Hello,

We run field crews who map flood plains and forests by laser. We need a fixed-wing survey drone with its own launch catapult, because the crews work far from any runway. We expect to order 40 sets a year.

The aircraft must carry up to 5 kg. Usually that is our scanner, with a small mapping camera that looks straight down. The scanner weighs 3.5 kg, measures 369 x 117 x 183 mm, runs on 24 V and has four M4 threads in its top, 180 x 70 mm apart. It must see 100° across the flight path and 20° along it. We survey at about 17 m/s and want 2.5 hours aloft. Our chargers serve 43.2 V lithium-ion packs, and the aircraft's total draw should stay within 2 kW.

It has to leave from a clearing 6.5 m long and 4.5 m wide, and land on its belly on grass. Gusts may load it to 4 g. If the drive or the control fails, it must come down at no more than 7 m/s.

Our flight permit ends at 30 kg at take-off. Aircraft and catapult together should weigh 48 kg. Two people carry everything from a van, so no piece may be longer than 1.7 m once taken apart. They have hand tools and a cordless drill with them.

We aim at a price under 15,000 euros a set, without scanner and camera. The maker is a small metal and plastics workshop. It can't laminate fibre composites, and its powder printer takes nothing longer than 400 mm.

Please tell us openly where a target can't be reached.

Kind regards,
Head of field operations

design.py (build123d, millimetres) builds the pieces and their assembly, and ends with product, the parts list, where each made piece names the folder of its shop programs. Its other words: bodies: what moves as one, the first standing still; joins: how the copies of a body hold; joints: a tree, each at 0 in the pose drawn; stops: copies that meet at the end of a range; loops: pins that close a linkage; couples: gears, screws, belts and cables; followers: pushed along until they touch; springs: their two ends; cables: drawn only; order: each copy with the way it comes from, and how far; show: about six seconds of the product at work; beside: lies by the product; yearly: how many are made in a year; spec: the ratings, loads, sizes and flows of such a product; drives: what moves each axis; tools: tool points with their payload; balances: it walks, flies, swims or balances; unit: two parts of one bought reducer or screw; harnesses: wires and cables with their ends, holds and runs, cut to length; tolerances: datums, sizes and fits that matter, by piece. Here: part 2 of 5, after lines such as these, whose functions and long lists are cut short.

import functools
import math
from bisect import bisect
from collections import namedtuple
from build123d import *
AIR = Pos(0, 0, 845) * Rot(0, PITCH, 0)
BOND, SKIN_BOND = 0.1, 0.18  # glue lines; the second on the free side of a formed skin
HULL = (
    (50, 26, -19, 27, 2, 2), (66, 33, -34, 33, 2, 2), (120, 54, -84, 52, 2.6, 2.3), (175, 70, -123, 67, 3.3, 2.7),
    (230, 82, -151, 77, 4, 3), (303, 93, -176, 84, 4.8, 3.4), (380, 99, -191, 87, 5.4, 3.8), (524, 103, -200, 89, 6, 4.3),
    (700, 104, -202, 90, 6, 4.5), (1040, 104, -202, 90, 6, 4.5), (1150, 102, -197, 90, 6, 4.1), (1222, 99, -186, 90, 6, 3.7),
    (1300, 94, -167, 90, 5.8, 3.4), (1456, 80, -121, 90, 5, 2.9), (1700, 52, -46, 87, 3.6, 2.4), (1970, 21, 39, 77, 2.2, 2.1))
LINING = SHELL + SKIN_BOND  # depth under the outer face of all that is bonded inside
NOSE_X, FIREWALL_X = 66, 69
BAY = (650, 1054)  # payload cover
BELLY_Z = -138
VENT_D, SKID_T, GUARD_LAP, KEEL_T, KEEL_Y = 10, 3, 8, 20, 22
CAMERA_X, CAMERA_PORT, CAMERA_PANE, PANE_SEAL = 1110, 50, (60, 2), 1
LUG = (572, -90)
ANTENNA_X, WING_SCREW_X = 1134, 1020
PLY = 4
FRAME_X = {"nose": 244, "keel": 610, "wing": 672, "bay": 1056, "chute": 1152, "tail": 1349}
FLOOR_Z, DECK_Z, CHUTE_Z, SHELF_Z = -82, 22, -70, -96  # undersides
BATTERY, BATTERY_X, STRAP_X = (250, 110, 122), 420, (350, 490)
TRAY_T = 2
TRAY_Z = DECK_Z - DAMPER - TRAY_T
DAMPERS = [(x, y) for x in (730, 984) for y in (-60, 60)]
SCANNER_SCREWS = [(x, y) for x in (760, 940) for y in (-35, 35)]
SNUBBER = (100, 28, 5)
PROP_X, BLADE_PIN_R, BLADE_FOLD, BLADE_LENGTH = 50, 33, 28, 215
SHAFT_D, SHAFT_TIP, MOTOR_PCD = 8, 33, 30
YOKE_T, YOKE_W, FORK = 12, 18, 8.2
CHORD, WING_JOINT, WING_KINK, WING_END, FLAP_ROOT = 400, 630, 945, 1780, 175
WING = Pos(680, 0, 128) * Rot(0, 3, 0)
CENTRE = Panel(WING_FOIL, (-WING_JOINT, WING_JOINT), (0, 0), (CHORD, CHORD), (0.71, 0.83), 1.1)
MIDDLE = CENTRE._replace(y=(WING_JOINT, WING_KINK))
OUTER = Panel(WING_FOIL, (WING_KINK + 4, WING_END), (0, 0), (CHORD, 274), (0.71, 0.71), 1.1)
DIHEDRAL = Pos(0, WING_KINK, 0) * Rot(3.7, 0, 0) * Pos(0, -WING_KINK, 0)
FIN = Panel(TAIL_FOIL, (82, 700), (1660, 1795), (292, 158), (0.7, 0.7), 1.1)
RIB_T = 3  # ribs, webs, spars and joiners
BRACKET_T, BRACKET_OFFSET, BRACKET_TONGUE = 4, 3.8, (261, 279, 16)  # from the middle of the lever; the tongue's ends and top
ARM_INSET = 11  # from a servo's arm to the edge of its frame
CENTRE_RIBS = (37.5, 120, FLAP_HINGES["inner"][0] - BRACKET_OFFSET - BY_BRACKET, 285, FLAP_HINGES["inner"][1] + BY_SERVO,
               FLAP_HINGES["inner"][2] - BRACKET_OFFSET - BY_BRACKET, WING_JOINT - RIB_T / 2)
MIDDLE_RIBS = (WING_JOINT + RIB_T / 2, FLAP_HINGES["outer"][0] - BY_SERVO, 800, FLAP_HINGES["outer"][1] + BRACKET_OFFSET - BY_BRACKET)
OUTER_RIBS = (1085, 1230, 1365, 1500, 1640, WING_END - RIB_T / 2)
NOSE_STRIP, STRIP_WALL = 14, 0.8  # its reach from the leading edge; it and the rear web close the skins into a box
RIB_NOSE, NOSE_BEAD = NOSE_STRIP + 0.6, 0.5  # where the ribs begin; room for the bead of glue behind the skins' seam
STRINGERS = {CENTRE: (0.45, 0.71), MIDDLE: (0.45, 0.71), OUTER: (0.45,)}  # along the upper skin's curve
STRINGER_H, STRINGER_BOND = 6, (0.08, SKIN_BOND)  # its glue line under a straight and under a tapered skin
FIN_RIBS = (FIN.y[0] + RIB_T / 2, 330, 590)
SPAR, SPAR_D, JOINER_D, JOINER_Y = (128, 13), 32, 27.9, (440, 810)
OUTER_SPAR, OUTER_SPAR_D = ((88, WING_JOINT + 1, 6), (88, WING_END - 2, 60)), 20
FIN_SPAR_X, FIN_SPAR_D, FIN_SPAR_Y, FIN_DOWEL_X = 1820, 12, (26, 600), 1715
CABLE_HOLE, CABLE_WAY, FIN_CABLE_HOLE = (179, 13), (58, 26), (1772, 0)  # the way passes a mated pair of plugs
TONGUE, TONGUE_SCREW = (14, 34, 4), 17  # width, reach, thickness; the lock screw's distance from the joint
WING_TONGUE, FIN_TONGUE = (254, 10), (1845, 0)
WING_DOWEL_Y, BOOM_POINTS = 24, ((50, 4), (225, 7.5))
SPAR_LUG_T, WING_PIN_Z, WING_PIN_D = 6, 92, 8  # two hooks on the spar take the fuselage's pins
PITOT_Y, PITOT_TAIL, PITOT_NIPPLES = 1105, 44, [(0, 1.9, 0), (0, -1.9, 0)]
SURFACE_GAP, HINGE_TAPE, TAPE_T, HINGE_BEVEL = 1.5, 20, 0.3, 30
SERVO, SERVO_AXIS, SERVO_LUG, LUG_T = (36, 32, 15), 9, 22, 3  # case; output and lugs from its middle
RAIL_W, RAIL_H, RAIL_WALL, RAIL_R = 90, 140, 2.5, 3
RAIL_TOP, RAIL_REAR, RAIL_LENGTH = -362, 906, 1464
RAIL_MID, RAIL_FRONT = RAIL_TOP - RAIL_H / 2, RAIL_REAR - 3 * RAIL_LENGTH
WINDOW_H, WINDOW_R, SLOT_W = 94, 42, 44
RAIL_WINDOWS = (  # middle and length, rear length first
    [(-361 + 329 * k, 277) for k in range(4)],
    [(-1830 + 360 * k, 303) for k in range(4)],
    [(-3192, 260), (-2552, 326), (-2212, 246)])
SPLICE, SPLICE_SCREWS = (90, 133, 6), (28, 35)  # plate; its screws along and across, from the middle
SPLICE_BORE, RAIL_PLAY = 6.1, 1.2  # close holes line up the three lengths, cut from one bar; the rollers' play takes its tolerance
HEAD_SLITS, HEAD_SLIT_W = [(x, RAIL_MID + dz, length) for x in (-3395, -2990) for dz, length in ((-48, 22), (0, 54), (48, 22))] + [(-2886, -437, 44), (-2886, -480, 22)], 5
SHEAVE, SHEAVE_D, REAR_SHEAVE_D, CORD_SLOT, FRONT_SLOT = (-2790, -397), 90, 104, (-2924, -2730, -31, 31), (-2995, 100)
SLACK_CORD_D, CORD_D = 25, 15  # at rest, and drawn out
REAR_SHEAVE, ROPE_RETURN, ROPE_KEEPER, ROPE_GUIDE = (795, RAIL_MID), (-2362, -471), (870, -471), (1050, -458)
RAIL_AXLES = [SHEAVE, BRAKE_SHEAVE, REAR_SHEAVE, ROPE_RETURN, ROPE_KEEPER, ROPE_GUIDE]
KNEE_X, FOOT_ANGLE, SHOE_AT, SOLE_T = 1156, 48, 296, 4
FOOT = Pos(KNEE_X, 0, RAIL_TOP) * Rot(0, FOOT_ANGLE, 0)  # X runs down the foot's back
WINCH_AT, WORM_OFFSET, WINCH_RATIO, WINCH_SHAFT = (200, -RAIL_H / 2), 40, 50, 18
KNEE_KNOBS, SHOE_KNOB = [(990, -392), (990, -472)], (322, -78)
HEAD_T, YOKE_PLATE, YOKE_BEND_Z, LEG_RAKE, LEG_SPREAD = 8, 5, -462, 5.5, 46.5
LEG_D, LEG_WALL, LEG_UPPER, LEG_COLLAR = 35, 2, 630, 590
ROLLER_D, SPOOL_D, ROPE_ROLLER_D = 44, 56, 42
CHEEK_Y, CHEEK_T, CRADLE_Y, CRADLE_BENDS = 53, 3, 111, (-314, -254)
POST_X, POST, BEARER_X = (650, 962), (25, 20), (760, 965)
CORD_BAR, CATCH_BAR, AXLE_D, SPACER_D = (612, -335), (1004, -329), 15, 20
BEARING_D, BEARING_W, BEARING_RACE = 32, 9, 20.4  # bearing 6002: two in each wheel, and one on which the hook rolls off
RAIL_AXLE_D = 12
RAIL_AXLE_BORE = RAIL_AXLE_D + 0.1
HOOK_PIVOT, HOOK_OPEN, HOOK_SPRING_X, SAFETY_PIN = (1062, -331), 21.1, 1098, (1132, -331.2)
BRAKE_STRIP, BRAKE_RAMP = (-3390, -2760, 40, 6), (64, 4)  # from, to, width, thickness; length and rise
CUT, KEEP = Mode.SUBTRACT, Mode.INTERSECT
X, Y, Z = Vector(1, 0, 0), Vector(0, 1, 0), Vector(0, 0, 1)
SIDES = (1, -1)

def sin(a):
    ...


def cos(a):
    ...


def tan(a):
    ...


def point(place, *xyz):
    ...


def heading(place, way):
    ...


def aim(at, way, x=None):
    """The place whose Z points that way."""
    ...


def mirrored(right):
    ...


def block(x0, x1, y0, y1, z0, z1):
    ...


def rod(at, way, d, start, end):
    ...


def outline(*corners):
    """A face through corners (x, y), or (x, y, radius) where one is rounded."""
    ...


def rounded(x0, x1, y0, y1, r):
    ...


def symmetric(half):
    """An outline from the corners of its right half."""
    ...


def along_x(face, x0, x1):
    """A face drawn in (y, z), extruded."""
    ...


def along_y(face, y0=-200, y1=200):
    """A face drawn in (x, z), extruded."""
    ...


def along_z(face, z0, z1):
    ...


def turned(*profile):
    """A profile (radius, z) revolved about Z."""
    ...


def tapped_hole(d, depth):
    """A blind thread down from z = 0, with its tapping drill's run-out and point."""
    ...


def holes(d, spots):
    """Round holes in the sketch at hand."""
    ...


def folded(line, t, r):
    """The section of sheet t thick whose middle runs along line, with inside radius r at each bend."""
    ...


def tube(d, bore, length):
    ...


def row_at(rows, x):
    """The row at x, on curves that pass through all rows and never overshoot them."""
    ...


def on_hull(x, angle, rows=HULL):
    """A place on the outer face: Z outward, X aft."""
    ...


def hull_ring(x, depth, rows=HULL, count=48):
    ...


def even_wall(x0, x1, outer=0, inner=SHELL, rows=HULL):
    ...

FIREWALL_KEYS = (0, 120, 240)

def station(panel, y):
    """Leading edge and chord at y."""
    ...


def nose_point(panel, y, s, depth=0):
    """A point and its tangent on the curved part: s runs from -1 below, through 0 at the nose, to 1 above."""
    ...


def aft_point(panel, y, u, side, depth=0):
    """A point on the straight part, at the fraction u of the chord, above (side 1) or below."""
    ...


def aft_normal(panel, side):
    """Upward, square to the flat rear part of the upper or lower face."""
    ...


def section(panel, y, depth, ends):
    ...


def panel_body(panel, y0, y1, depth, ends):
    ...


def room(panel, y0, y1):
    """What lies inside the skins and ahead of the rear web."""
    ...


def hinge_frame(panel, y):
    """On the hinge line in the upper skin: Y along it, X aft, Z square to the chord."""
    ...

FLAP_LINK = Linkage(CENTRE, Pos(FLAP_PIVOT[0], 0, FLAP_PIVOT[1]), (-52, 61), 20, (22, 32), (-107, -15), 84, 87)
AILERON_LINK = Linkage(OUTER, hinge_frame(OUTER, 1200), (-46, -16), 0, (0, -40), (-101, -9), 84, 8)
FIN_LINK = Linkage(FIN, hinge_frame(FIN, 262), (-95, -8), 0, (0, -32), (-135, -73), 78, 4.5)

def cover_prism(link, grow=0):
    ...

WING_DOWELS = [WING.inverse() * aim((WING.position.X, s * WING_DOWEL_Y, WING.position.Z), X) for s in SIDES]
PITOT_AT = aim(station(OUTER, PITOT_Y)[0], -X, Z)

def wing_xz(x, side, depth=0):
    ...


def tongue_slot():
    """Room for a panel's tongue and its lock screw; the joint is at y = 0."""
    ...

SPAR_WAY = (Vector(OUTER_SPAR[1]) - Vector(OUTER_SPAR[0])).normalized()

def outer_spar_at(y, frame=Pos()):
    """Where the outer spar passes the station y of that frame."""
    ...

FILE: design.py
def rib(panel, y, bores, tongue=None, cable_way=None, notched=True):
    """A wing's rib stops behind the nose strip, and has a way for the cables, as (middle, size)."""
    end, outboard, depth = panel.ends[0], y + RIB_T / 2, panel.skin + SKIN_BOND
    web_face = min(aft_point(panel, y + s * RIB_T / 2, end, 1).X for s in SIDES) - RIB_T - BOND / 2
    with BuildPart() as plate:
        extrude(Pos(0, -outboard, 0) * Face(section(panel, outboard, depth, (end, end))), amount=RIB_T / 2, both=True)
        split(bisect_by=Plane.YZ.offset(web_face), keep=Keep.BOTTOM)
        add([rod((x, 0, z), Y, d, -5, 5) for d, (x, z) in bores], mode=CUT)
        if tongue:
            with Locations((tongue[0], 0, tongue[1])):
                Box(TONGUE[0] + 0.2, 10, TONGUE[2] + 0.2, mode=CUT)
        if cable_way:
            split(bisect_by=Plane.YZ.offset(RIB_NOSE))
            with BuildSketch(Plane.XZ), Locations(cable_way[0]):
                SlotOverall(*cable_way[1])
            extrude(amount=RIB_T, both=True, mode=CUT)
            for p, tangent in (nose_point(panel, y, s, depth) for s in STRINGERS[panel] * notched):
                add(aim((p.X, 0, p.Z), tangent.cross(Y), tangent) * block(-RIB_T / 2 - BOND, RIB_T / 2 + BOND, -5, 5, -STRINGER_H - BOND / 2, 3), mode=CUT)
    return plate.part


def make_centre_rib():
    return rib(CENTRE, 0, [(SPAR_D + 0.2, SPAR), (26, (88, 12))], WING_TONGUE, (CABLE_HOLE, CABLE_WAY))


def middle_rib(k):
    bores = [(JOINER_D + 0.2, SPAR), (OUTER_SPAR_D + 0.3, outer_spar_at(MIDDLE_RIBS[k])), (20, (46, 8))]
    return rib(MIDDLE, MIDDLE_RIBS[k], bores, None if k else WING_TONGUE, (CABLE_HOLE, CABLE_WAY), k > 0)


def make_root_rib():
    return middle_rib(0)


def make_servo_rib():
    return middle_rib(1)


def make_joiner_rib():
    return middle_rib(2)


def make_hinge_rib():
    return middle_rib(3)


SPAR_LINK_Y, SPAR_PITCH = [y + RIB_T for y in MIDDLE_RIBS[::2]], 40.3


def spar_link_at(y):
    a, b = (Vector(x, y, z) for x, z in (outer_spar_at(y), SPAR))
    return aim((a + b) / 2, Y, b - a)


def make_spar_link():
    """Two of them hand the outer spar's bending over to the joiner."""
    eyes = [(-SPAR_PITCH / 2, OUTER_SPAR_D + 0.7), (SPAR_PITCH / 2, JOINER_D + 0.5)]
    with BuildPart() as link:
        with BuildSketch():
            Rectangle(SPAR_PITCH, 24)
            for x, d in eyes:
                with Locations((x, 0)):
                    Circle(d / 2 + 4)
                    Circle(d / 2, mode=CUT)
        extrude(amount=RIB_T / 2, both=True)
    return link.part


def outer_cable_hole(y):
    chord = station(OUTER, y)[1]
    return 0.5 * chord, 0.033 * chord


def outer_rib(k):
    y = OUTER_RIBS[k]
    chord = station(OUTER, y)[1]
    bores = [(OUTER_SPAR_D + 0.3, outer_spar_at(y, DIHEDRAL))]
    return rib(OUTER, y, bores, None, (outer_cable_hole(y), (round(0.19 * chord), round(0.05 * chord))), y < OUTER_RIBS[-1])


def make_pitot_rib():
    return outer_rib(0)


def make_aileron_rib():
    return outer_rib(1)


def make_inner_bay_rib():
    return outer_rib(2)


def make_outer_rib():
    return outer_rib(3)


def make_outer_bay_rib():
    return outer_rib(4)


def make_tip_rib():
    return outer_rib(5)


def fin_rib(k):
    bores = [(FIN_SPAR_D + 0.2, (FIN_SPAR_X, 0))] + [(18 - 4 * k, FIN_CABLE_HOLE)] * (k < 2) + [(6.1, (FIN_DOWEL_X, 0))] * (k == 0)
    return rib(FIN, FIN_RIBS[k], bores, FIN_TONGUE if k == 0 else None)


def make_fin_root_rib():
    return fin_rib(0)


def make_fin_middle_rib():
    return fin_rib(1)


def make_fin_outer_rib():
    return fin_rib(2)


def make_right_kink_rib():
    """A wedge that sets the dihedral, with a spigot into the skins on each side."""
    ends = OUTER.ends
    with BuildPart() as wedge_rib:
        add(Solid.make_loft([section(MIDDLE, WING_KINK, 0, ends), DIHEDRAL * section(OUTER, OUTER.y[0], 0, ends)], True))
        add(room(MIDDLE, WING_KINK - 4, WING_KINK + 0.5))
        add(DIHEDRAL * room(OUTER, OUTER.y[0] - 0.5, OUTER.y[0] + 4))
        add(rod(OUTER_SPAR[0], SPAR_WAY, OUTER_SPAR_D + 0.2, 250, 400), mode=CUT)
        for x0, x1, z0, z1 in ((20, 70, -5, 19), (106, 190, -3, 30), (198, 270, -1, 21)):
            add(along_y(rounded(x0, x1, z0, z1, 9), WING_KINK - 20, WING_KINK + 20), mode=CUT)
    return wedge_rib.part


def make_left_kink_rib():
    return mirrored(make_right_kink_rib())


def web_frame(panel):
    """The middle of the rear web: X along the span, Z up."""
    a, b = (station(panel, y)[0] + X * (panel.ends[0] * station(panel, y)[1] - RIB_T / 2) for y in panel.y)
    return aim(a, Z, b - a)


def web(panel):
    frame, y0, y1 = web_frame(panel).inverse(), panel.y[0] + 0.4, panel.y[1] - 0.4
    depth = panel.skin + (BOND if panel.chord[0] > panel.chord[1] else SKIN_BOND)
    corners = [point(frame, aft_point(panel, y, panel.ends[0], face, depth)) for y, face in ((y0, -1), (y1, -1), (y1, 1), (y0, 1))]
    return side_plate(outline(*[(p.X, p.Z) for p in corners]), RIB_T)


def make_centre_web():
    return web(CENTRE)


def make_middle_web():
    return web(MIDDLE)


def make_outer_web():
    return web(OUTER)


def make_fin_web():
    return web(FIN)


def clear_span(panel):
    return panel.y[1] - panel.y[0] - 3 * RIB_T


def blunt_body(panel, y0, y1, depth):
    return panel_body(panel, y0, y1, depth, panel.ends) & block(depth + NOSE_BEAD, CHORD, y0 - 1, y1 + 1, -60, 60)


def nose_strip(panel, length, drilled=()):
    """It laps both skins by 12 mm or more. Drawn about the panel's mid span."""
    middle, depth = sum(panel.y) / 2, panel.skin + SKIN_BOND
    with BuildPart() as strip:
        add(blunt_body(panel, middle - length / 2, middle + length / 2, depth))
        split(bisect_by=Plane.YZ.offset(NOSE_STRIP), keep=Keep.BOTTOM)
        add([blunt_body(panel, *panel.y, depth + STRIP_WALL), *drilled], mode=CUT)
    return strip.part


def make_centre_nose_strip():
    return nose_strip(CENTRE, CENTRE_RIBS[-1] - CENTRE_RIBS[0])


def make_middle_nose_strip():
    return nose_strip(MIDDLE, clear_span(MIDDLE))


def make_right_outer_nose_strip():
    return nose_strip(OUTER, clear_span(OUTER), [PITOT_AT * rod((0, 0, 0), Z, 7, -8, 5)])


def make_left_outer_nose_strip():
    return mirrored(nose_strip(OUTER, clear_span(OUTER)))


def fin_nose_strip(k):
    """Between two ribs."""
    y0, y1, depth = FIN_RIBS[k] + RIB_T / 2 + BOND, FIN_RIBS[k + 1] - RIB_T / 2 - BOND, FIN.skin + SKIN_BOND
    a, b = (station(FIN, y)[0] + X * NOSE_STRIP for y in FIN.y)
    with BuildPart() as strip:
        add(panel_body(FIN, y0, y1, depth, FIN.ends))
        split(bisect_by=Plane(a, z_dir=Z.cross(b - a)))
        add(panel_body(FIN, y0 - 1, y1 + 1, depth + 1, FIN.ends), mode=CUT)
    return strip.part


def make_fin_inner_nose_strip():
    return fin_nose_strip(0)


def make_fin_outer_nose_strip():
    return fin_nose_strip(1)


def stringer_frames(panel):
    """Under the upper skin at mid span: X along the span, Z square to the skin."""
    frames = []
    for s in STRINGERS[panel]:
        (a, tangent), (b, _) = (nose_point(panel, y, s, panel.skin + STRINGER_BOND[panel.chord[0] > panel.chord[1]]) for y in panel.y)
        frames.append(aim((a + b) / 2, tangent.cross(b - a), b - a))
    return frames


def stringer(length):
    return side_plate(symmetric([(length / 2, -STRINGER_H), (length / 2, 0)]), RIB_T)


def make_centre_stringer():
    return stringer(2 * WING_JOINT - 1)


def make_middle_stringer():
    return stringer(clear_span(MIDDLE))


def make_outer_stringer():
    return stringer(clear_span(OUTER))


SPAR_AT = point(WING, SPAR[0], 0, SPAR[1])
WING_PIN = (SPAR_AT.X, WING_PIN_Z)


def make_spar_lug():
    """Bonded round the spar. Its hook opens forward and carries 450 N at 4 g."""
    (x, z), half = WING_PIN, WING_PIN_D / 2 + 0.1
    with BuildPart() as lug:
        with BuildSketch(Plane.XZ):
            add(rounded(x - 12, x + 16, z - 13, SPAR_AT.Z, 4))
            with Locations((x, SPAR_AT.Z)):
                Circle(SPAR_D / 2 + 4.5)
                Circle(SPAR_D / 2 + BOND, mode=CUT)
            add(outline((x, z - half), (x, z + half), (x - 7, z + half), (x - 13, z + half + 2), (x - 13, z - half - 2), (x - 7, z - half)), mode=CUT)
            holes(2 * half, [WING_PIN])
        extrude(amount=SPAR_LUG_T / 2, both=True)
    return lug.part


def make_tongue():
    """Its head is bonded behind a panel's root rib; the lock screw enters its thread."""
    w, reach, t = TONGUE
    with BuildPart() as tongue:
        with BuildSketch():
            add(symmetric([(w / 2, -reach, 5), (w / 2, RIB_T), (w - 2, RIB_T), (w - 2, RIB_T + 10, 3)]))
            holes(4, [(0, -TONGUE_SCREW)])
        extrude(amount=t / 2, both=True)
    return tongue.part


LOCK_SEAT, FIN_LOCK_SEAT = 21, 12  # the lock screw's head above the middle of the tongue


def make_tongue_socket():
    (x, z), half = WING_TONGUE, TONGUE_SCREW - RIB_T
    with BuildPart() as socket:
        add(room(CENTRE, -half, half))
        add(block(x - 11, x + 11, -20, 20, -20, 50), mode=KEEP)
        add(rod((x, 0, z), Z, 12, 0, LOCK_SEAT))
        add(Pos(x, TONGUE_SCREW, z) * tongue_slot(), mode=CUT)
    return socket.part


def make_dowel_block():
    """Bonded to both skins and both root ribs; its dowels take only the wing's pitching."""
    half = CENTRE_RIBS[0] - RIB_T / 2 - BOND
    with BuildPart() as nose:
        add(blunt_body(CENTRE, -half, half, CENTRE.skin + SKIN_BOND))
        split(bisect_by=Plane.YZ.offset(50), keep=Keep.BOTTOM)
        add(along_y(outline((10, -3), (51, -6), (51, 24), (30, 18), (10, 8)), 7 - WING_DOWEL_Y, WING_DOWEL_Y - 7), mode=CUT)
        add([dowel * rod((0, 0, 0), Z, 6.1, -5, 26) for dowel in WING_DOWELS], mode=CUT)
    return nose.part


def make_pitot_block():
    with BuildPart() as nose:
        add(room(OUTER, PITOT_Y - 8, PITOT_Y + 8))
        add(block(RIB_NOSE, 34, PITOT_Y - 20, PITOT_Y + 20, -30, 50), mode=KEEP)
        add(PITOT_AT * rod((0, 0, 0), Z, 6.2, -40, 5), mode=CUT)
    return nose.part


def make_boom_hardpoint():
    with BuildPart() as hardpoint:
        Box(BEAM, BEAM, 24)
        Hole(3)
    return hardpoint.part


def tape_frame(panel):
    hinge = hinge_frame(panel, sum(panel.y) / 2)
    return aim(hinge.position, aft_normal(panel, 1), heading(hinge, Y))


def hinge_tape(panel):
    """The aramid strip that is the hinge."""
    with BuildPart() as tape:
        with BuildSketch():
            Rectangle(panel.y[1] - panel.y[0] - 12, HINGE_TAPE)
        extrude(amount=TAPE_T)
    return tape.part


def make_aileron_hinge():
    return hinge_tape(OUTER)


def make_ruddervator_hinge():
    return hinge_tape(FIN)


# ---- Servo bays
def bay_body(link, depth):
    y = link.frame.position.Y
    return panel_body(link.panel, y - 110 - 5 * depth, y + 50 + 5 * depth, depth, (0.9 + depth / 50,) * 2)


def servo_lugs(link):
    x, z = link.output
    return [(x - SERVO_AXIS + s * SERVO_LUG, -4 - SERVO[1] / 2, z + LUG_T / 2) for s in SIDES]


@functools.cache
def servo_frame(link):
    """Bonded on the lower skin; the servo lies on its floor, and its rim carries the cover."""
    (x, z), (x0, x1) = link.output, link.cover
    floor, inboard = z - SERVO[2] / 2, ARM_INSET - link.width
    with BuildPart() as frame:
        add(bay_body(link, link.panel.skin + SKIN_BOND))
        add(cover_prism(link), mode=KEEP)
        add(link.frame * along_z(rounded(x0 + 2, x1 - 2, inboard + 2, ARM_INSET - 2, 2), floor, z + 60), mode=CUT)
        add(link.frame * along_z(rounded(x0 + 4, x1 - 4, inboard + 4, -SERVO[1] - 6, 2), z - 40, z), mode=CUT)
        add(link.frame * along_z(rounded(x - 17, x + 17, -4, 6, 2), z - 40, z), mode=CUT)
        add([link.frame * rod(lug, Z, 7, floor - lug[2] - 0.5, -LUG_T) for lug in servo_lugs(link)])
        add([link.frame * rod(lug, Z, 1.7, -12, 1) for lug in servo_lugs(link)], mode=CUT)
        add(link.frame * along_x(rounded(inboard + 6, -SERVO[1] - 8, z - 5, z + 7, 4), x0 - 1, x0 + 3), mode=CUT)  # ways for the lead
        add(link.frame * along_y(rounded(x0 + 8, x1 - 8, z - 5, z + 7, 4), inboard - 1, inboard + 3), mode=CUT)
        if link is FLAP_LINK:  # a socket for the hinge bracket's tongue, against the web and a rib
            front, rear, top = BRACKET_TONGUE
            web_face = CENTRE.ends[0] * CHORD - RIB_T - BOND
            sole = [wing_xz(u, -1, CENTRE.skin + 0.4) for u in (front - 2, web_face)]
            add(along_y(outline(*sole, (web_face, top + 2), (front - 2, top + 2)), -8.5, ARM_INSET))
            add(Pos(0, -BRACKET_OFFSET, 0) * block(front - BOND, rear + BOND, -BRACKET_T / 2 - BOND, BRACKET_T / 2 + BOND, -20, top + 3), mode=CUT)
    return frame.part


@functools.cache
def servo_cover(link):
    with BuildPart() as cover:
        add(cover_prism(link))
        split(bisect_by=Plane(link.frame).offset(link.output[1]))
        add(bay_body(link, 0), mode=KEEP)
        add(bay_body(link, link.panel.skin + BOND), mode=CUT)
    return cover.part


def make_right_flap_servo_frame():
    return servo_frame(FLAP_LINK)


def make_left_flap_servo_frame():
    return mirrored(servo_frame(FLAP_LINK))


def make_right_flap_servo_cover():
    return servo_cover(FLAP_LINK)


def make_left_flap_servo_cover():
    return mirrored(servo_cover(FLAP_LINK))


def make_right_aileron_servo_frame():
    return servo_frame(AILERON_LINK)


def make_left_aileron_servo_frame():
    return mirrored(servo_frame(AILERON_LINK))


def make_right_aileron_servo_cover():
    return servo_cover(AILERON_LINK)


def make_left_aileron_servo_cover():
    return mirrored(servo_cover(AILERON_LINK))


def make_right_fin_servo_frame():
    return servo_frame(FIN_LINK)


def make_left_fin_servo_frame():
    return mirrored(servo_frame(FIN_LINK))


def make_right_fin_servo_cover():
    return servo_cover(FIN_LINK)


def make_left_fin_servo_cover():
    return mirrored(servo_cover(FIN_LINK))


def horn(link):
    """A blade on a foot that is bonded under the surface."""
    panel, (x, z) = link.panel, link.horn
    under = Plane(aft_point(panel, link.frame.position.Y, 0.8, -1, -BOND), z_dir=aft_normal(panel, -1))
    with BuildPart() as piece:
        add(link.frame * along_z(rounded(18, 52, -9, 9, 4), -60, 0))
        split(bisect_by=under.offset(-1.5))
        add(link.frame * along_y(outline((x - 9, z, 4), (x + 1, z - 8, 6), (70, -8), (32, -8)), -1.5, 1.5))
        add(link.frame * rod((x, 0, z), Y, 10, -1.5, 1.5))
        if link is FIN_LINK:  # faired into the surface
            loft([link.frame * Pos(u, 0, w) * Face(Wire([Edge.make_ellipse(a, b)])) for u, w, a, b in ((41, -10, 24, 11), (11, z, 3, 1.2))])
        split(bisect_by=under, keep=Keep.BOTTOM)
        add(link.frame * rod((x, 0, z), Y, 3.2, -5, 5), mode=CUT)
    return piece.part


def make_right_aileron_horn():
    return horn(AILERON_LINK)


def make_left_aileron_horn():
    return mirrored(horn(AILERON_LINK))


def make_right_fin_horn():
    return horn(FIN_LINK)


def make_left_fin_horn():
    return mirrored(horn(FIN_LINK))


# ======== Frames and trays
TAB, TAB_Y = 20, 50
STANDOFF, BOARD_T = 10, 1.6
POWER_BOARD, POWER_BOARD_AT = (80, 150), (627, 0, FLOOR_Z + PLY + STANDOFF)
AUTOPILOT, AUTOPILOT_AT = (100, 80), (790, 0, DECK_Z + PLY + STANDOFF)
RADIO, RADIO_X = (70, 50, 14), 925
CONTROLLER, CONTROLLER_Z, CONTROLLER_SCREWS = (22, 86, 44), -62, 49
WING_BEAM_T, WING_BEAM_Y, BEAM_TAIL = 3, 52, (40, 60)
WING_BEAM_LINE = [(WING_BEAM_Y, WING_PIN_Z + 12), (WING_BEAM_Y, DECK_Z + PLY + WING_BEAM_T / 2), (WING_BEAM_Y + 20, DECK_Z + PLY + WING_BEAM_T / 2)]
FOOT_SCREWS = [(x, s * (WING_BEAM_Y + 13)) for s in SIDES for x in (902, 928, 954)]
CROSS_BAR, CROSS_BAR_TOP, BEAM_TIE, BRIDLE_EYE = (16, 114, 10), 82, (850, 72), (1173, 50)
RISER_SCREWS = [(s * y, 71) for s in SIDES for y in (28, 74)]
CHUTE, CHUTE_X = (130, 120, 135), 1252
CAMERA = (64, 100, 44)
BEAM, BEAM_HALF, BEAM_SCREWS = 16, 101, (-60, -20, 20, 60)
HARDPOINT_SCREWS = [(s * 24, 66) for s in SIDES]
CHUTE_SCREWS = [(CHUTE_X + a * 45, b * 40) for a in SIDES for b in SIDES]
CAMERA_SCREWS = [(CAMERA_X, s * 40) for s in SIDES]
COVER_SCREWS = [on_hull(x, -32) for x in (800, BEARER_X[1])]
LONGERON_Z = (BELLY_Z - 22, BELLY_Z + 14)
PAD = 3


def board_holes(size, at=(0, 0)):
    return [(at[0] + a * (size[0] / 2 - 5), at[1] + b * (size[1] / 2 - 5)) for a in SIDES for b in SIDES]


def frame(name, windows, trays=(), bores=(), top=None, seam=None):
    """A bulkhead: windows as (y0, y1, z0, z1), slots for the tabs of the trays at those heights, holes, and notches for the seam's laps."""
    x = FRAME_X[name]
    narrow = x + PLY * (x > 1000)
    with BuildPart() as plate:
        extrude(Pos(x - narrow, 0, 0) * Face(hull_ring(narrow, LINING + BOND * bool(top))), amount=PLY, dir=X)
        with BuildSketch(Plane.YZ.offset(x)):
            for y0, y1, z0, z1 in windows:
                add(rounded(y0, y1, z0, z1, min(y1 - y0, z1 - z0, 60) * 0.4))
            for z in trays:
                with Locations([(s * TAB_Y, z + PLY / 2) for s in SIDES]):
                    Rectangle(TAB + 0.2, PLY + 0.2)
            for d, spots in bores:
                with Locations(spots):
                    Circle(d / 2)
            if seam:
                notch = [(half_width(narrow, z) - 3.2, z) for z in (seam - GUARD_LAP - 2, seam + GUARD_LAP + 2)]
                add([outline(*[(s * y, z) for y, z in notch], *[(s * 120, z) for _, z in notch[::-1]]) for s in SIDES])
        extrude(amount=PLY, mode=CUT)
        if top:
            split(bisect_by=Plane.XY.offset(top), keep=Keep.BOTTOM)
    return plate.part


def make_nose_frame():
    windows = [(22, 70, -30, 40), (-70, -22, -30, 40), (-40, 40, -132, -96)]
    return frame("nose", windows, [FLOOR_Z], [(3.4, [(s * CONTROLLER_SCREWS, CONTROLLER_Z) for s in SIDES])])


def make_keel_frame():
    return frame("keel", [(8, 78, -176, -100), (-78, -8, -176, -100)], top=FLOOR_Z, seam=BELLY_Z)


def make_wing_frame():
    return frame("wing", [(-80, 80, -62, 6), (-76, 76, -176, -98), (42, 86, 36, 68), (-86, -42, 36, 68)], [FLOOR_Z, DECK_Z], [(4.5, HARDPOINT_SCREWS)])


def make_bay_frame():
    return frame("bay", [(-80, 80, -76, 6), (-76, 76, -176, -110), (-86, 86, 36, 68)], [DECK_Z, SHELF_Z])


def make_chute_frame():
    return frame("chute", [(-86, 86, -50, 62), (-68, 68, -170, -110)], [SHELF_Z, CHUTE_Z], [(4.5, RISER_SCREWS)], seam=BELLY_Z)


def make_tail_frame():
    return frame("tail", [(30, 74, -50, 56), (-74, -30, -50, 56), (-22, 22, -50, 10)], [CHUTE_Z], seam=-115)


def half_width(x, z):
    """Inside the lining, at that height."""
    _, half, z0, z1, above, below = row_at(HULL, x)
    rise = (2 * z - z0 - z1) / (z1 - z0)
    n = above if rise > 0 else below
    return half * (1 - abs(rise) ** n) ** (1 / n) - LINING


def tray(front, rear, z, windows, bores):
    """A plate between two frames, with two tabs into each."""
    x0, x1 = FRAME_X[front] + PLY, FRAME_X[rear]
    edge = [(x, min(half_width(x, z), half_width(x, z + PLY))) for x in (x0 + (x1 - x0) * k / 8 for k in range(9))]
    with BuildPart() as plate:
        with BuildSketch(Plane.XY.offset(z)):
            with BuildLine():
                right, left = Spline(*edge), Spline(*[(x, -y) for x, y in edge])
                Line(right @ 0, left @ 0)
                Line(right @ 1, left @ 1)
            make_face()
            with Locations([((x0 + x1) / 2, s * TAB_Y) for s in SIDES]):
                Rectangle(x1 - x0 + 2 * PLY, TAB)
            for a, b, c, d in windows:
                add(rounded(a, b, c, d, min(b - a, d - c, 30) * 0.3), mode=CUT)
            for d, spots in bores:
                holes(d, spots)
        extrude(amount=PLY, dir=Z)
    return plate.part


def tie_slots(spots):
    """Two slots for a cable tie at each place."""
    return [(x - 3, x + 3, y + s * 6 - 2, y + s * 6 + 2) for x, y in spots for s in SIDES]


FLOOR_TIES = [(x, s * 76) for s in SIDES for x in (310, 420, 535)]
DECK_TIES = [(x, s * 80) for s in SIDES for x in (740, 880, 1020)]
CHUTE_TIES = [(x, s * 74) for s in SIDES for x in (1210, 1295)]


def make_battery_floor():
    straps = [(x - 14, x + 14, s * (BATTERY[1] / 2 + 2) - 2, s * (BATTERY[1] / 2 + 2) + 2) for x in STRAP_X for s in SIDES]
    return tray("nose", "wing", FLOOR_Z, [*straps, *tie_slots(FLOOR_TIES)], [(4.5, [(LUG[0], y) for y in BEAM_SCREWS] + STOP_SCREWS), (3.4, board_holes(POWER_BOARD, POWER_BOARD_AT))])

def make_crush_keel():
    """Stiff foam between the front skid and the battery's floor; the pair takes some 100 J."""
    def on_guard(x):
        _, half, z0, z1, _, below = row_at(HULL, x)
        return x, (z0 + z1) / 2 - (z1 - z0) / 2 * (1 - ((KEEL_Y + KEEL_T / 2) / half) ** below) ** (1 / below) + LINING

    with BuildPart() as keel:
        with BuildSketch(Plane.XZ):
            with BuildLine():
                sole = Spline(*[on_guard(x) for x in range(400, 561, 40)])
                Polyline(sole @ 0, ((sole @ 0).X, FLOOR_Z), ((sole @ 1).X, FLOOR_Z), sole @ 1)
            make_face()
            with Locations((STRAP_X[1], FLOOR_Z)):
                Rectangle(32, 6, mode=CUT)
        extrude(amount=KEEL_T / 2, both=True)
    return keel.part


def make_snubber():
    return cased(*SNUBBER)


def make_deck():
    windows = [(760, 820, -24, 24), (1000, 1044, -40, 40), (686, 726, -36, 36), *tie_slots(DECK_TIES)]
    return tray("wing", "bay", DECK_Z, windows, [(4.5, DAMPERS + FOOT_SCREWS), (3.4, board_holes(AUTOPILOT, AUTOPILOT_AT))])


def make_camera_shelf():
    return tray("bay", "chute", SHELF_Z, [], [(52, [(CAMERA_X, 0)]), (4.5, CAMERA_SCREWS)])


def make_chute_floor():
    return tray("chute", "tail", CHUTE_Z, [(CHUTE_X - 32, CHUTE_X + 32, -40, 40), *tie_slots(CHUTE_TIES)], [(4.5, CHUTE_SCREWS)])


def make_right_longeron():
    """Stiffens the payload bay's edge and takes the cover's screws."""
    with BuildPart() as longeron:
        add(even_wall(FRAME_X["wing"] + PLY + BOND, FRAME_X["bay"] - BOND, LINING, LINING + 3))
        add(block(600, 1100, 0, 120, *LONGERON_Z), mode=KEEP)
        add([screw * rod((0, 0, 0), Z, 11, -10, -3) for screw in COVER_SCREWS])
        add([screw * rod((0, 0, 0), Z, 5, -11, 0) for screw in COVER_SCREWS], mode=CUT)
    return longeron.part


def make_left_longeron():
    return mirrored(make_right_longeron())


def make_cover_rib():
    """Takes the push of the cradle's rear pad up into the longerons."""
    with BuildPart() as plate:
        extrude(Face(hull_ring(BEARER_X[1], LINING)), amount=PLY / 2, both=True)
        split(bisect_by=Plane.XY.offset(LONGERON_Z[0] - BOND), keep=Keep.BOTTOM)
        add(along_x(symmetric([(66, LONGERON_Z[0] - 12, 15), (90, LONGERON_Z[0] + 12)]), *BAY), mode=CUT)
    return plate.part


def beam_slots(z0, z1):
    half = WING_BEAM_T / 2 + 0.15
    return [Pos(s * WING_BEAM_Y, 0) * symmetric([(half, z0 - BOND), (half, z1 + BOND)]) for s in SIDES]


def make_wing_hardpoint():
    """Takes the wing's two nose dowels, and the front ends of the wing beams."""
    top = WING.position.Z + 10
    with BuildPart() as plate:
        with BuildSketch(Plane.YZ.offset(FRAME_X["wing"] + PLY)):
            add(symmetric([(35, 54, 10), (62, 66, 4), (62, 90, 5), (35, 104, 10), (35, top, 10)]))
            add([rounded(-20, 20, 88, 116, 8), *beam_slots(CROSS_BAR_TOP - CROSS_BAR[2], CROSS_BAR_TOP)], mode=CUT)
            holes(6.2, [(s * WING_DOWEL_Y, WING.position.Z) for s in SIDES])
            holes(4.5, HARDPOINT_SCREWS)
        extrude(amount=3)
    return plate.part


@functools.cache
def make_right_wing_beam():
    """The fuselage hangs from the spar by the pins of two such beams, and the parachute's bridle pulls on their tails: 50 MPa at 4 g, and 32 MPa at a 10 g opening."""
    (x, z), (low, high), top, under = WING_PIN, BEAM_TAIL, CROSS_BAR_TOP + 4, CROSS_BAR_TOP - CROSS_BAR[2]
    tab, bay, chute, tip = FRAME_X["wing"] + PLY + BOND, FRAME_X["bay"], FRAME_X["chute"] - 12, BRIDLE_EYE[0] + 11
    toe, heel = FOOT_SCREWS[0][0] - 10, FOOT_SCREWS[-1][0] + 10
    with BuildPart() as beam:
        add(along_x(folded(WING_BEAM_LINE, WING_BEAM_T, WING_BEAM_T), tab, tip))
        add(along_y(outline((tab - 1, under), (tab + 3, under), (tab + 3, high, 3), (toe - 14, high, 10), (toe, low, 10), (toe, DECK_Z), (heel, DECK_Z), (heel, 36.1, 3),
                            (bay + 8, 36.1), (chute, low), (tip, low, 9), (tip, high, 9), (chute, high), (bay + 8, 67.9), (bay - 8, 67.9, 5), (bay - 20, top, 5),
                            (x + 40, top, 10), (x + 12, z + 11, 8), (x - 12, z + 11, 8), (x - 40, top, 10), (tab + 3, top), (tab + 3, CROSS_BAR_TOP), (tab - 1, CROSS_BAR_TOP))), mode=KEEP)
        with Locations((WING_SCREW_X, WING_BEAM_Y, (under + CROSS_BAR_TOP) / 2)):
            Box(CROSS_BAR[0] + 0.3, 10, CROSS_BAR[2] + 0.3, mode=CUT)
        add([rod((u, 0, w), Y, d, 40, 60) for d, (u, w) in ((6.1, WING_PIN), (5, BEAM_TIE), (8, BRIDLE_EYE), (26, (928, 62)), (26, (980, 61)))], mode=CUT)
        add([rod((u, v, DECK_Z), Z, 4.5, 0, 10) for u, v in FOOT_SCREWS[:3]], mode=CUT)
    return beam.part


def make_left_wing_beam():
    return mirrored(make_right_wing_beam())


def make_cross_bar():
    """Lies through both wing beams, and takes the wing screw."""
    with BuildPart() as bar:
        Box(*CROSS_BAR)
        Hole(3)
    return bar.part


def make_riser_plate():
    """Hands the upward part of the parachute's pull from the wing beams to the chute frame."""
    with BuildPart() as plate:
        with BuildSketch(Plane.YZ.offset(FRAME_X["chute"] + PLY)):
            add(symmetric([(42, 57, 8), (42, 32, 3), (84, 32, 8), (84, 10, 3), (97, 10, 3), (93, 62, 20), (74, 82, 15)]))
            add(beam_slots(*BEAM_TAIL), mode=CUT)
            holes(4.5, RISER_SCREWS)
        extrude(amount=WING_BEAM_T)
    return plate.part


def make_launch_beam():
    """Carries the catapult's push from the two lugs into the floor."""
    with BuildPart() as beam:
        Box(BEAM, 2 * BEAM_HALF, BEAM)
        with Locations([(0, y) for y in BEAM_SCREWS]):
            Hole(2)
        add([aim((0, s * BEAM_HALF, 0), Y * s) * tapped_hole(8, 18) for s in SIDES], mode=CUT)
    return beam.part


LUG_D, LUG_LENGTH, LUG_THREAD, LUG_RELIEF = 12, 24, 16, (6.4, 3)
LUG_COLLAR = (20, 4, CRADLE_Y - BEAM_HALF - 0.2)  # diameter, from, to: centres the aircraft in the cradle


def make_launch_lug():
    (neck, groove), (collar, start, end) = LUG_RELIEF, LUG_COLLAR
    with BuildPart() as lug:
        add(turned((0, -LUG_THREAD), (3, -LUG_THREAD), (4, 1 - LUG_THREAD), (4, -groove), (neck / 2, -groove), (neck / 2, 0), (LUG_D / 2, 0),
                   (LUG_D / 2, LUG_LENGTH - 0.5), (LUG_D / 2 - 0.5, LUG_LENGTH), (0, LUG_LENGTH)))
        add(rod((0, 0, 0), Z, collar, start, end))
        add(rod((0, 0, LUG_LENGTH - 5), X, 3, -9, 9), mode=CUT)  # for a tommy bar
    return lug.part


STOP_ANGLE, STOP_X = (35, 2, 140), BATTERY_X + BATTERY[0] / 2
FRONT_STOP_X, STOP_HOLE = BATTERY_X - BATTERY[0] / 2 - SNUBBER[2], LUG[0] - STOP_X
STOP_SCREWS = [(FRONT_STOP_X - STOP_HOLE, y) for y in (-36, 0, 36)]


def stop_angle(length, screws):
    with BuildPart() as stop:
        add(along_y(angle_section(*STOP_ANGLE[:2]), -length / 2, length / 2))
        add([rod((STOP_HOLE, y, 0), Z, 4.5, -1, 5) for y in screws], mode=CUT)
    return stop.part


def make_battery_stop():
    return stop_angle(STOP_ANGLE[2], BEAM_SCREWS)


def make_front_stop():
    """Holds the pack in a 10 g landing."""
    return stop_angle(BATTERY[1] - 6, [y for _, y in STOP_SCREWS])


def make_battery_pad():
    with BuildPart() as pad:
        with BuildSketch():
            RectangleRounded(70, BATTERY[1] - 6, 5)
        extrude(amount=PAD)
    return pad.part


def make_payload_tray():
    with BuildPart() as plate:
        with BuildSketch(Plane.XY.offset(TRAY_Z)):
            add(rounded(DAMPERS[0][0] - 12, DAMPERS[-1][0] + 12, -72, 72, 12))
            add(rounded(780, 920, -42, 42, 15), mode=CUT)
            holes(4.5, DAMPERS + SCANNER_SCREWS)
        extrude(amount=TRAY_T)
    return plate.part


# Nets of each plug, from pin 1
SERVO_NETS = {n: [f"PWM{n}", "+7V4_FLAP" if n <= 4 else "+7V4_CTRL", "GND"] for n in range(1, 9)}
LAMP_NETS, AIRSPEED_NETS = ["+7V4_CTRL", "LAMP"], ["+5V_AIR", "CANH", "CANL", "GND"]
PINOUT = {
    "avionics": ["+7V4_FLAP", "+7V4_CTRL", "+5V", "VSENSE", "GND", "GND", "GND", "ISENSE"], "payload": ["+24V", "GND"],
    "right wing": SERVO_NETS[1] + SERVO_NETS[3] + SERVO_NETS[5] + LAMP_NETS + AIRSPEED_NETS,
    "left wing": SERVO_NETS[2] + SERVO_NETS[4] + SERVO_NETS[6] + LAMP_NETS,
    "tail": SERVO_NETS[7] + SERVO_NETS[8] + LAMP_NETS,
    "throttle": ["THROTTLE", "ESC_RX", "GND"], "scanner": ["SCAN_TX", "SCAN_RX", "PPS", "TRIGGER", "GND"],
    "radio": ["+5V_RADIO", "+5V_RADIO", "RADIO_TX", "RADIO_RX", "GND", "GND"], "receiver": ["+5V_GNSS", "GNSS_TX", "GNSS_RX", "SCL", "SDA", "PPS", "GND"],
    "rangefinder": ["+5V_RANGE", "RANGE_TX", "RANGE_RX", "GND"], "parachute": ["+5V_CHUTE", "CHUTE"], "airspeed": AIRSPEED_NETS}


def bare_board(size):
    with BuildPart() as board:
        with BuildSketch():
            Rectangle(*size)
            holes(3.2, board_holes(size))
        extrude(amount=BOARD_T)
    return board.part


def make_power_board():
    return bare_board(POWER_BOARD)


def make_autopilot_board():
    return bare_board(AUTOPILOT)


# ======== Nose drive
FIREWALL_T = 3
MOTOR_SCREWS = [(MOTOR_PCD / 2 * cos(a), MOTOR_PCD / 2 * sin(a)) for a in (45, 135, 225, 315)]
SPINNER_SCREWS = [(s * 15, 0) for s in SIDES]


def make_firewall():
    with BuildPart() as wall:
        with BuildSketch(Plane.YZ.offset(FIREWALL_X)):
            Circle(30)
            Circle(7, mode=CUT)
            holes(4.5, MOTOR_SCREWS)
            with PolarLocations(18, 4):
                Circle(5, mode=CUT)
            with PolarLocations(30, len(FIREWALL_KEYS), 90):
                Rectangle(6, 4.3, mode=CUT)
        extrude(amount=FIREWALL_T)
    return wall.part


def make_propeller_yoke():
    """A fork for each blade; a set screw bears on the shaft's flat, and the nut takes the thrust."""
    tip, throat = BLADE_PIN_R + 6, BLADE_PIN_R - 9
    with BuildPart() as yoke:
        with BuildSketch(Plane.YZ):
            add(symmetric([(tip, YOKE_W / 2, 2), (tip, FORK / 2), (throat, FORK / 2, 3.5), (throat, -FORK / 2, 3.5), (tip, -FORK / 2), (tip, -YOKE_W / 2, 2)]))
            Circle(SHAFT_D / 2, mode=CUT)
            holes(3, SPINNER_SCREWS)
        extrude(amount=YOKE_T / 2, both=True)
        add([rod((0, s * BLADE_PIN_R, 0), Z, 4.1, -20, 20) for s in SIDES], mode=CUT)
        add(rod((0, 0, 0), Z, 4, 0, 20), mode=CUT)
    return yoke.part


def make_spinner():
    length, radius, seat = NOSE_X - 2, 33, PROP_X - YOKE_T / 2
    with BuildPart() as spinner:
        with BuildSketch():
            with BuildLine():
                Bezier((0, 0), (0, 6), (28, radius - 1), (length, radius))
                Bezier((3, 0), (3, 5), (29, radius - 3), (length, radius - 2))
                Line((0, 0), (3, 0))
                Line((length, radius), (length, radius - 2))
            make_face()
        revolve(axis=Axis.X)
        add([along_x(rounded(s * 19 - 8.5, s * 19 + 8.5, -5, 5, 2), seat - 4, seat) for s in SIDES])
        add([aim((seat - 4, y, z), -X) * turned((0, -5), (1.7, -5), (1.7, 0), (3, 0), (3, 40), (0, 40)) for y, z in SPINNER_SCREWS], mode=CUT)
        for s in SIDES:
            add(along_y(rounded(seat - 1, length + 9, -YOKE_W / 2 - 7.5, YOKE_W / 2 + 7.5, 4), s * 21, s * 50), mode=CUT)
    return spinner.part


# ======== Launcher: rail and foot
RAIL_JOINTS = [RAIL_REAR - k * RAIL_LENGTH for k in (1, 2)]
SPLICE_HOLES = [(x + a * SPLICE_SCREWS[0], RAIL_MID + b * SPLICE_SCREWS[1]) for x in RAIL_JOINTS for a in SIDES for b in SIDES]
KNEE_SCREWS = [(RAIL_REAR - SPLICE_SCREWS[0] - 40, RAIL_MID + b * SPLICE_SCREWS[1]) for b in SIDES]
MITRE_FRAME = Pos(KNEE_X, 0, RAIL_TOP) * Rot(0, FOOT_ANGLE / 2, 0)
GUSSET_RIVETS = [(s * 16, -30 - 32 * k) for s in SIDES for k in range(4)]  # in the mitre's frame
WINCH_BOLTS = [(WINCH_AT[0] + a * 72, WINCH_AT[1] + b * 52) for a in SIDES for b in SIDES]
SHOE_RIVETS = [(SHOE_AT - 11, z) for z in (-50, -100)]
LATCH_RIVETS = (1030, 1064, HOOK_SPRING_X)
FAIRLEAD_D, FAIRLEADS = 12, [Pos(1133, 0, RAIL_TOP + CHEEK_T), FOOT * aim((62, 0, -RAIL_WALL), -Z)]  # the lanyard's way down from the hook, and out
TOGGLE_RIVETS, CATCH_PITCH, KNEE_TOGGLE, SHOE_TOGGLE = (32, 96), 12, (895, RAIL_MID), (289, -20)  # measured from the catch
STRIP_SCREWS, COUNTERSINK = [aim((BRAKE_STRIP[0] + 40 + 125 * k, 0, RAIL_TOP - RAIL_H - BRAKE_STRIP[3]), -Z) for k in range(5)], 11.6
GROUND = Plane((AIR * FOOT).inverse() * Pos(0, 0, SOLE_T))  # the sole's top, in the foot's frame


def rail_tube(x0, x1, top):
    with BuildPart() as length:
        with BuildSketch(Plane.YZ.offset(x0)):
            with Locations((0, top - RAIL_H / 2)):
                RectangleRounded(RAIL_W, RAIL_H, RAIL_R)
                RectangleRounded(RAIL_W - 2 * RAIL_WALL, RAIL_H - 2 * RAIL_WALL, RAIL_R - RAIL_WALL, mode=CUT)
        extrude(amount=x1 - x0)
    return length.part


def cross_holes(d, spots, y0=-70, y1=70):
    return [rod((x, 0, z), Y, d, y0, y1) for x, z in spots]


def catch_holes(toggle):
    return [(toggle[0], toggle[1] + s * CATCH_PITCH / 2) for s in SIDES]


def toggle_holes(toggle):
    return [(toggle[0] + x, toggle[1]) for x in TOGGLE_RIVETS]


def rail(k):
    x1 = RAIL_REAR - k * RAIL_LENGTH
    within = lambda spots: [spot for spot in spots if x1 - RAIL_LENGTH < spot[0] < x1]
    with BuildPart() as length:
        add(rail_tube(x1 - RAIL_LENGTH, x1, RAIL_TOP))
        with BuildSketch(Plane.XZ):
            for x, size in RAIL_WINDOWS[k]:
                with Locations((x, RAIL_MID)):
                    RectangleRounded(size, WINDOW_H, WINDOW_R)
            for x, z, size in within(HEAD_SLITS):
                with Locations((x, z)):
                    SlotOverall(size, HEAD_SLIT_W, rotation=90)
        extrude(amount=RAIL_W, both=True, mode=CUT)
        with BuildSketch(Plane.XY.offset(RAIL_MID)):
            for x, size in RAIL_WINDOWS[k][k == 2:]:
                with Locations((x, 0)):
                    SlotOverall(size, SLOT_W)
        extrude(amount=RAIL_H, both=True, mode=CUT)
        add(cross_holes(SPLICE_BORE, within(SPLICE_HOLES + KNEE_SCREWS)) + cross_holes(RAIL_AXLE_BORE, within(RAIL_AXLES)), mode=CUT)
        if k == 0:
            add(cross_holes(4.5, catch_holes(KNEE_TOGGLE)), mode=CUT)
        if k == 2:
            with BuildSketch(Plane.XY.offset(RAIL_MID)):
                with Locations((FRONT_SLOT[0], 0)):
                    SlotOverall(FRONT_SLOT[1], SLOT_W)
                add(rounded(*CORD_SLOT, 9))
            extrude(amount=RAIL_H, mode=CUT)
            add([screw * rod((0, 0, 0), Z, 5.5, -12, 0) for screw in STRIP_SCREWS], mode=CUT)
    return length.part


def make_rear_rail():
    return rail(0)


def make_middle_rail():
    return rail(1)


def make_front_rail():
    return rail(2)


def make_knee():
    with BuildPart() as knee:
        add(rail_tube(RAIL_REAR, KNEE_X + 1, RAIL_TOP))
        add(MITRE_FRAME * block(0, 200, -60, 60, -200, 50), mode=CUT)
        add([MITRE_FRAME * h for h in cross_holes(4.1, GUSSET_RIVETS[4:])], mode=CUT)
        add(cross_holes(6.6, KNEE_KNOBS) + cross_holes(RAIL_AXLE_BORE, [ROPE_GUIDE]), mode=CUT)
        add([rod((x, 0, RAIL_TOP), Z, 5.1, -5, 1) for x in LATCH_RIVETS], mode=CUT)
        add(cross_holes(4.1, toggle_holes(KNEE_TOGGLE)), mode=CUT)
        add(FAIRLEADS[0] * rod((0, 0, 0), Z, FAIRLEAD_D + 1, -7, 1), mode=CUT)
    return knee.part


def make_foot():
    with BuildPart() as foot:
        add(rail_tube(-1, SHOE_AT, 0))
        mitre = FOOT.inverse() * MITRE_FRAME
        add(mitre * block(-200, 0, -60, 60, -200, 50), mode=CUT)
        add([mitre * h for h in cross_holes(4.1, GUSSET_RIVETS[:4])], mode=CUT)
        add(along_z(rounded(116, 268, -30, 30, 12), -10, 1), mode=CUT)
        add(FOOT.inverse() * FAIRLEADS[1] * rod((0, 0, 0), Z, FAIRLEAD_D, -7, 1), mode=CUT)
        add(cross_holes(20, [WINCH_AT]) + cross_holes(4.1, SHOE_RIVETS + catch_holes(SHOE_TOGGLE)) + cross_holes(6.6, WINCH_BOLTS, y1=0), mode=CUT)
    return foot.part


def make_shoe():
    with BuildPart() as shoe:
        add(rail_tube(SHOE_AT, 450, 0))
        split(bisect_by=GROUND, keep=Keep.TOP)
        add(cross_holes(6.6, [SHOE_KNOB]) + cross_holes(4.1, toggle_holes(SHOE_TOGGLE)), mode=CUT)
    return shoe.part


def side_plate(shape, t, *bores):
    """A flat plate drawn in (x, z), with holes as (diameter, places)."""
    with BuildPart() as plate:
        with BuildSketch(Plane.XZ):
            add(shape)
            for d, spots in bores:
                holes(d, spots)
        extrude(amount=t / 2, both=True)
    return plate.part


def make_splice_plate():
    return side_plate(rounded(-SPLICE[0] / 2, SPLICE[0] / 2, -SPLICE[1] / 2, SPLICE[1] / 2, 10), SPLICE[2], (6, [(a * SPLICE_SCREWS[0], b * SPLICE_SCREWS[1]) for a in SIDES for b in SIDES]))


def make_knee_splice():  # its fork clears the toggle's rivets, so that the knee slides off
    x0, x1, top, bottom, throat = KNEE_SCREWS[0][0] - 18, KNEE_KNOBS[0][0] + 18, RAIL_MID + SPLICE[1] / 2, RAIL_MID - SPLICE[1] / 2, toggle_holes(KNEE_TOGGLE)[0][0] - 8
    shape = outline((x0, bottom, 10), (x1, bottom, 10), (x1, RAIL_MID - 7, 5), (throat, RAIL_MID - 7, 5), (throat, RAIL_MID + 7, 5), (x1, RAIL_MID + 7, 5), (x1, top, 10), (x0, top, 10))
    return side_plate(shape, SPLICE[2], (6, KNEE_SCREWS + KNEE_KNOBS), (4, catch_holes(KNEE_TOGGLE)), (RAIL_AXLE_D + 0.5, [ROPE_KEEPER]))


def make_gusset():
    half, top, bottom = 30, -8, -146
    drop = half * tan(FOOT_ANGLE / 2)
    return side_plate(outline((0, top, 5), (half, top - drop, 5), (half, bottom - drop, 5), (0, bottom, 5), (-half, bottom - drop, 5), (-half, top - drop, 5)), CHEEK_T, (4.1, GUSSET_RIVETS))


def make_shoe_plate():
    return side_plate(rounded(SHOE_AT - 28, SHOE_AT + 38, -110, -38, 8), SPLICE[2], (4.1, SHOE_RIVETS), (6, [SHOE_KNOB]))


SOLE_AT = AIR.inverse() * Pos(round(point(AIR * FOOT, 367, 0, -RAIL_H / 2).X), 0, 0)
STAKE_D, STAKE_HOLE, STAKE_LEAN = 12, (75, 60), 15  # two stakes take the throw's recoil


def make_sole():
    with BuildPart() as sole:
        with BuildSketch():
            RectangleRounded(200, 150, 20)
            with GridLocations(2 * STAKE_HOLE[0], 2 * STAKE_HOLE[1], 2, 2):
                Circle(STAKE_D / 2 + 1, mode=CUT)
        extrude(amount=SOLE_T)
    return sole.part


AXLE_THREAD = (6, 17)


def axle(length, d=AXLE_D):
    """Tapped at both ends."""
    with BuildPart() as bar:
        Cylinder(d / 2, length)
        chamfer(bar.edges().filter_by(GeomType.CIRCLE), 0.5)
        add([aim((0, 0, s * length / 2), Z * s) * tapped_hole(*AXLE_THREAD) for s in SIDES], mode=CUT)
    return bar.part


def make_rail_axle():
    """Slips in from outside, greased, through both walls and its wheel's sleeve."""
    return axle(RAIL_W, RAIL_AXLE_D)


SLEEVE_D, SLEEVE_PLAY, SLEEVE_LEAD = AXLE_D + 0.01, 1, 0.3  # m5 in the bore of bearing 6002; end play


def wheel_sleeve(room):
    """Carries a wheel's two inner rings, and its ends keep the wheel off the walls."""
    with BuildPart() as piece:
        Cylinder(SLEEVE_D / 2, room - SLEEVE_PLAY)
        Hole(RAIL_AXLE_BORE / 2)
        chamfer(piece.edges().filter_by(GeomType.CIRCLE), SLEEVE_LEAD)
    return piece.part


def make_wheel_sleeve():
    return wheel_sleeve(RAIL_W - 2 * RAIL_WALL)


def make_keeper_sleeve():  # between the knee's splices
    return wheel_sleeve(RAIL_W - 2 * (RAIL_WALL + SPLICE[2]))


RUNNING_BORE = AXLE_D + 0.2
SHEAVE_HUB, SHEAVE_RIM, REAR_SHEAVE_RIM, CORD_GROOVE, GROOVE_R = (42, 83), 58, 70, (70, 2 * SLACK_CORD_D + 2), 8  # groove: diameter, width
ROPE_ROLLER_LENGTH, ROPE_GROOVE = 71, (34, 40)
WHEEL_BORE, SEAT_D, SEAT_RELIEF, SEAT_LEAD = 16, BEARING_D - 0.08, (26, 1), 0.5


def wheel_bore(length):
    """Clear of the axle, with a seat for a bearing at each end whose shoulder meets the outer ring only."""
    end, floor, (relief, depth) = length / 2, length / 2 - BEARING_W, SEAT_RELIEF
    half = [(WHEEL_BORE / 2, floor - depth), (relief / 2, floor - depth), (relief / 2, floor), (SEAT_D / 2, floor), (SEAT_D / 2, end - SEAT_LEAD), (SEAT_D / 2 + SEAT_LEAD, end), (0, end)]
    return turned(*half, *[(r, -z) for r, z in half[::-1]])


def sheave(d, rim):
    floor, half = (size / 2 for size in CORD_GROOVE)
    with BuildPart() as wheel:
        Cylinder(SHEAVE_HUB[0] / 2, SHEAVE_HUB[1])
        Cylinder(d / 2, rim)
        add(turned((floor, -half, GROOVE_R), (d, -half), (d, half), (floor, half, GROOVE_R)), mode=CUT)
        add(wheel_bore(SHEAVE_HUB[1]), mode=CUT)
    return wheel.part


def make_sheave():
    return sheave(SHEAVE_D, SHEAVE_RIM)


def make_rear_sheave():  # deep enough for the cords' splices, and too near the rail's walls for a cord to leave it
    return sheave(REAR_SHEAVE_D, REAR_SHEAVE_RIM)


def waisted_wheel(d, length, waist):
    floor, half = (size / 2 for size in waist)
    with BuildPart() as wheel:
        Cylinder(d / 2, length)
        add(turned((floor, -half), (d, -half), (d, half), (floor, half)), mode=CUT)
        add(wheel_bore(length), mode=CUT)
    return wheel.part


def make_rope_roller():
    return waisted_wheel(ROPE_ROLLER_D, ROPE_ROLLER_LENGTH, ROPE_GROOVE)


DRUM = (32, 80, 76, 5)  # core, flange, length, flange thickness


def make_winch_drum():
    core, flange, length, t = DRUM
    with BuildPart() as drum:
        Cylinder(flange / 2, length)
        add(turned((core / 2, t - length / 2), (flange, t - length / 2), (flange, length / 2 - t), (core / 2, length / 2 - t)), mode=CUT)
        Hole((WINCH_SHAFT + 0.05) / 2)
        add(rod((0, 0, 0), X, 6, -core, core), mode=CUT)
        add([rod((s * 7, core / 2 + 4, -length / 2), Z, 5, -1, t + 1) for s in SIDES], mode=CUT)  # the rope is tied through these
    return drum.part


# ---- Release
LATCH_W, LATCH_H, LATCH_ENDS, HOOK_T = 44, 40, (CATCH_BAR[0] + SPACER_D / 2, 1152), 8
HOOK_BORE, HOOK_PLAY = AXLE_D + 0.1, 0.1
HOOK_TOE, TOE_GAP = (24, 12), 0.5  # its ends, ahead of the pivot; with the carriage away it stands on the housing's floor and keeps the spring pressed
HOOK_SPRING = dict(wire=1.2, outer=12, active_coils=6, free_length=33, fitted_length=HOOK_PIVOT[1] - RAIL_TOP - CHEEK_T)


def make_hook_housing():
    with BuildPart() as housing:
        add(block(*LATCH_ENDS, -LATCH_W / 2 - CHEEK_T, LATCH_W / 2 + CHEEK_T, RAIL_TOP, RAIL_TOP + LATCH_H))
        add(block(*LATCH_ENDS, -LATCH_W / 2, LATCH_W / 2, RAIL_TOP + CHEEK_T, RAIL_TOP + LATCH_H), mode=CUT)
        add(cross_holes(6.6, [HOOK_PIVOT]) + cross_holes(8.3, [SAFETY_PIN]), mode=CUT)
        add([rod((x, 0, RAIL_TOP), Z, 5.1, -1, 5) for x in LATCH_RIVETS], mode=CUT)
        add(FAIRLEADS[0] * rod((0, 0, 0), Z, FAIRLEAD_D, -7, 1), mode=CUT)
    return housing.part


def make_hook():
    # The cords pull 2 mm above its pivot and so hold it shut, until the lanyard has turned it 2 degrees past centre
    (px, pz), jaw, throat, spring = HOOK_PIVOT, CATCH_BAR[0] - BEARING_D / 2 - 0.1, CATCH_BAR[1] + BEARING_D / 2, HOOK_SPRING_X
    toe = [(px - ahead, RAIL_TOP + CHEEK_T + TOE_GAP, 2) for ahead in HOOK_TOE]
    shape = outline((980, throat + 16, 16), (960, throat + 1, 3), (jaw - 3, pz - 6, 2), (jaw, pz - 6, 1), (jaw, throat, 8), (1026, throat, 10), *toe, (px - 8, pz - 17, 4), (px + 14, pz - 17, 12),
                    (px + 24, pz, 4), (spring - 2, pz, 0.6), (spring - 2, pz - 5), (spring + 2, pz - 5), (spring + 2, pz, 0.6), (spring + 10, pz), (spring + 16, pz + 4, 2),
                    (px + 88, pz + 4), (px + 88, pz + 20, 6), (px + 10, pz + 20, 20), (1034, throat + 16, 20))
    return side_plate(shape, HOOK_T, (HOOK_BORE, [HOOK_PIVOT]), (5, [LANYARD_EYE]))


LANYARD_EYE = (HOOK_PIVOT[0] + 79, HOOK_PIVOT[1] + 12)


def make_hook_spring():
    return tube(HOOK_SPRING["outer"], HOOK_SPRING["outer"] - 2 * HOOK_SPRING["wire"], HOOK_SPRING["fitted_length"])


def make_hook_axle():
    return axle(LATCH_W)


def make_hook_spacer():
    return tube(SPACER_D, RUNNING_BORE, (LATCH_W - HOOK_T) / 2 - HOOK_PLAY)


def make_catch_spacer():
    return tube(SPACER_D, RUNNING_BORE, CHEEK_Y - BEARING_W / 2 - 0.1)


# ======== Launcher: head and legs
YOKE_X = RAIL_FRONT - HEAD_T - YOKE_PLATE / 2
RAKED = Pos(YOKE_X, 0, YOKE_BEND_Z) * Rot(0, LEG_RAKE, 0)  # the middle of the yoke's lower flange
LEG_TOP = (40, -22)
LEGS = [RAKED * aim((-(YOKE_PLATE + LEG_D) / 2, s * LEG_TOP[0], LEG_TOP[1]), (0, s * sin(LEG_SPREAD), -cos(LEG_SPREAD)), X * s) for s in SIDES]  # Z runs down the leg
LOWER_LEG_D, TIP_R = LEG_D - 2 * LEG_WALL - 1, 15
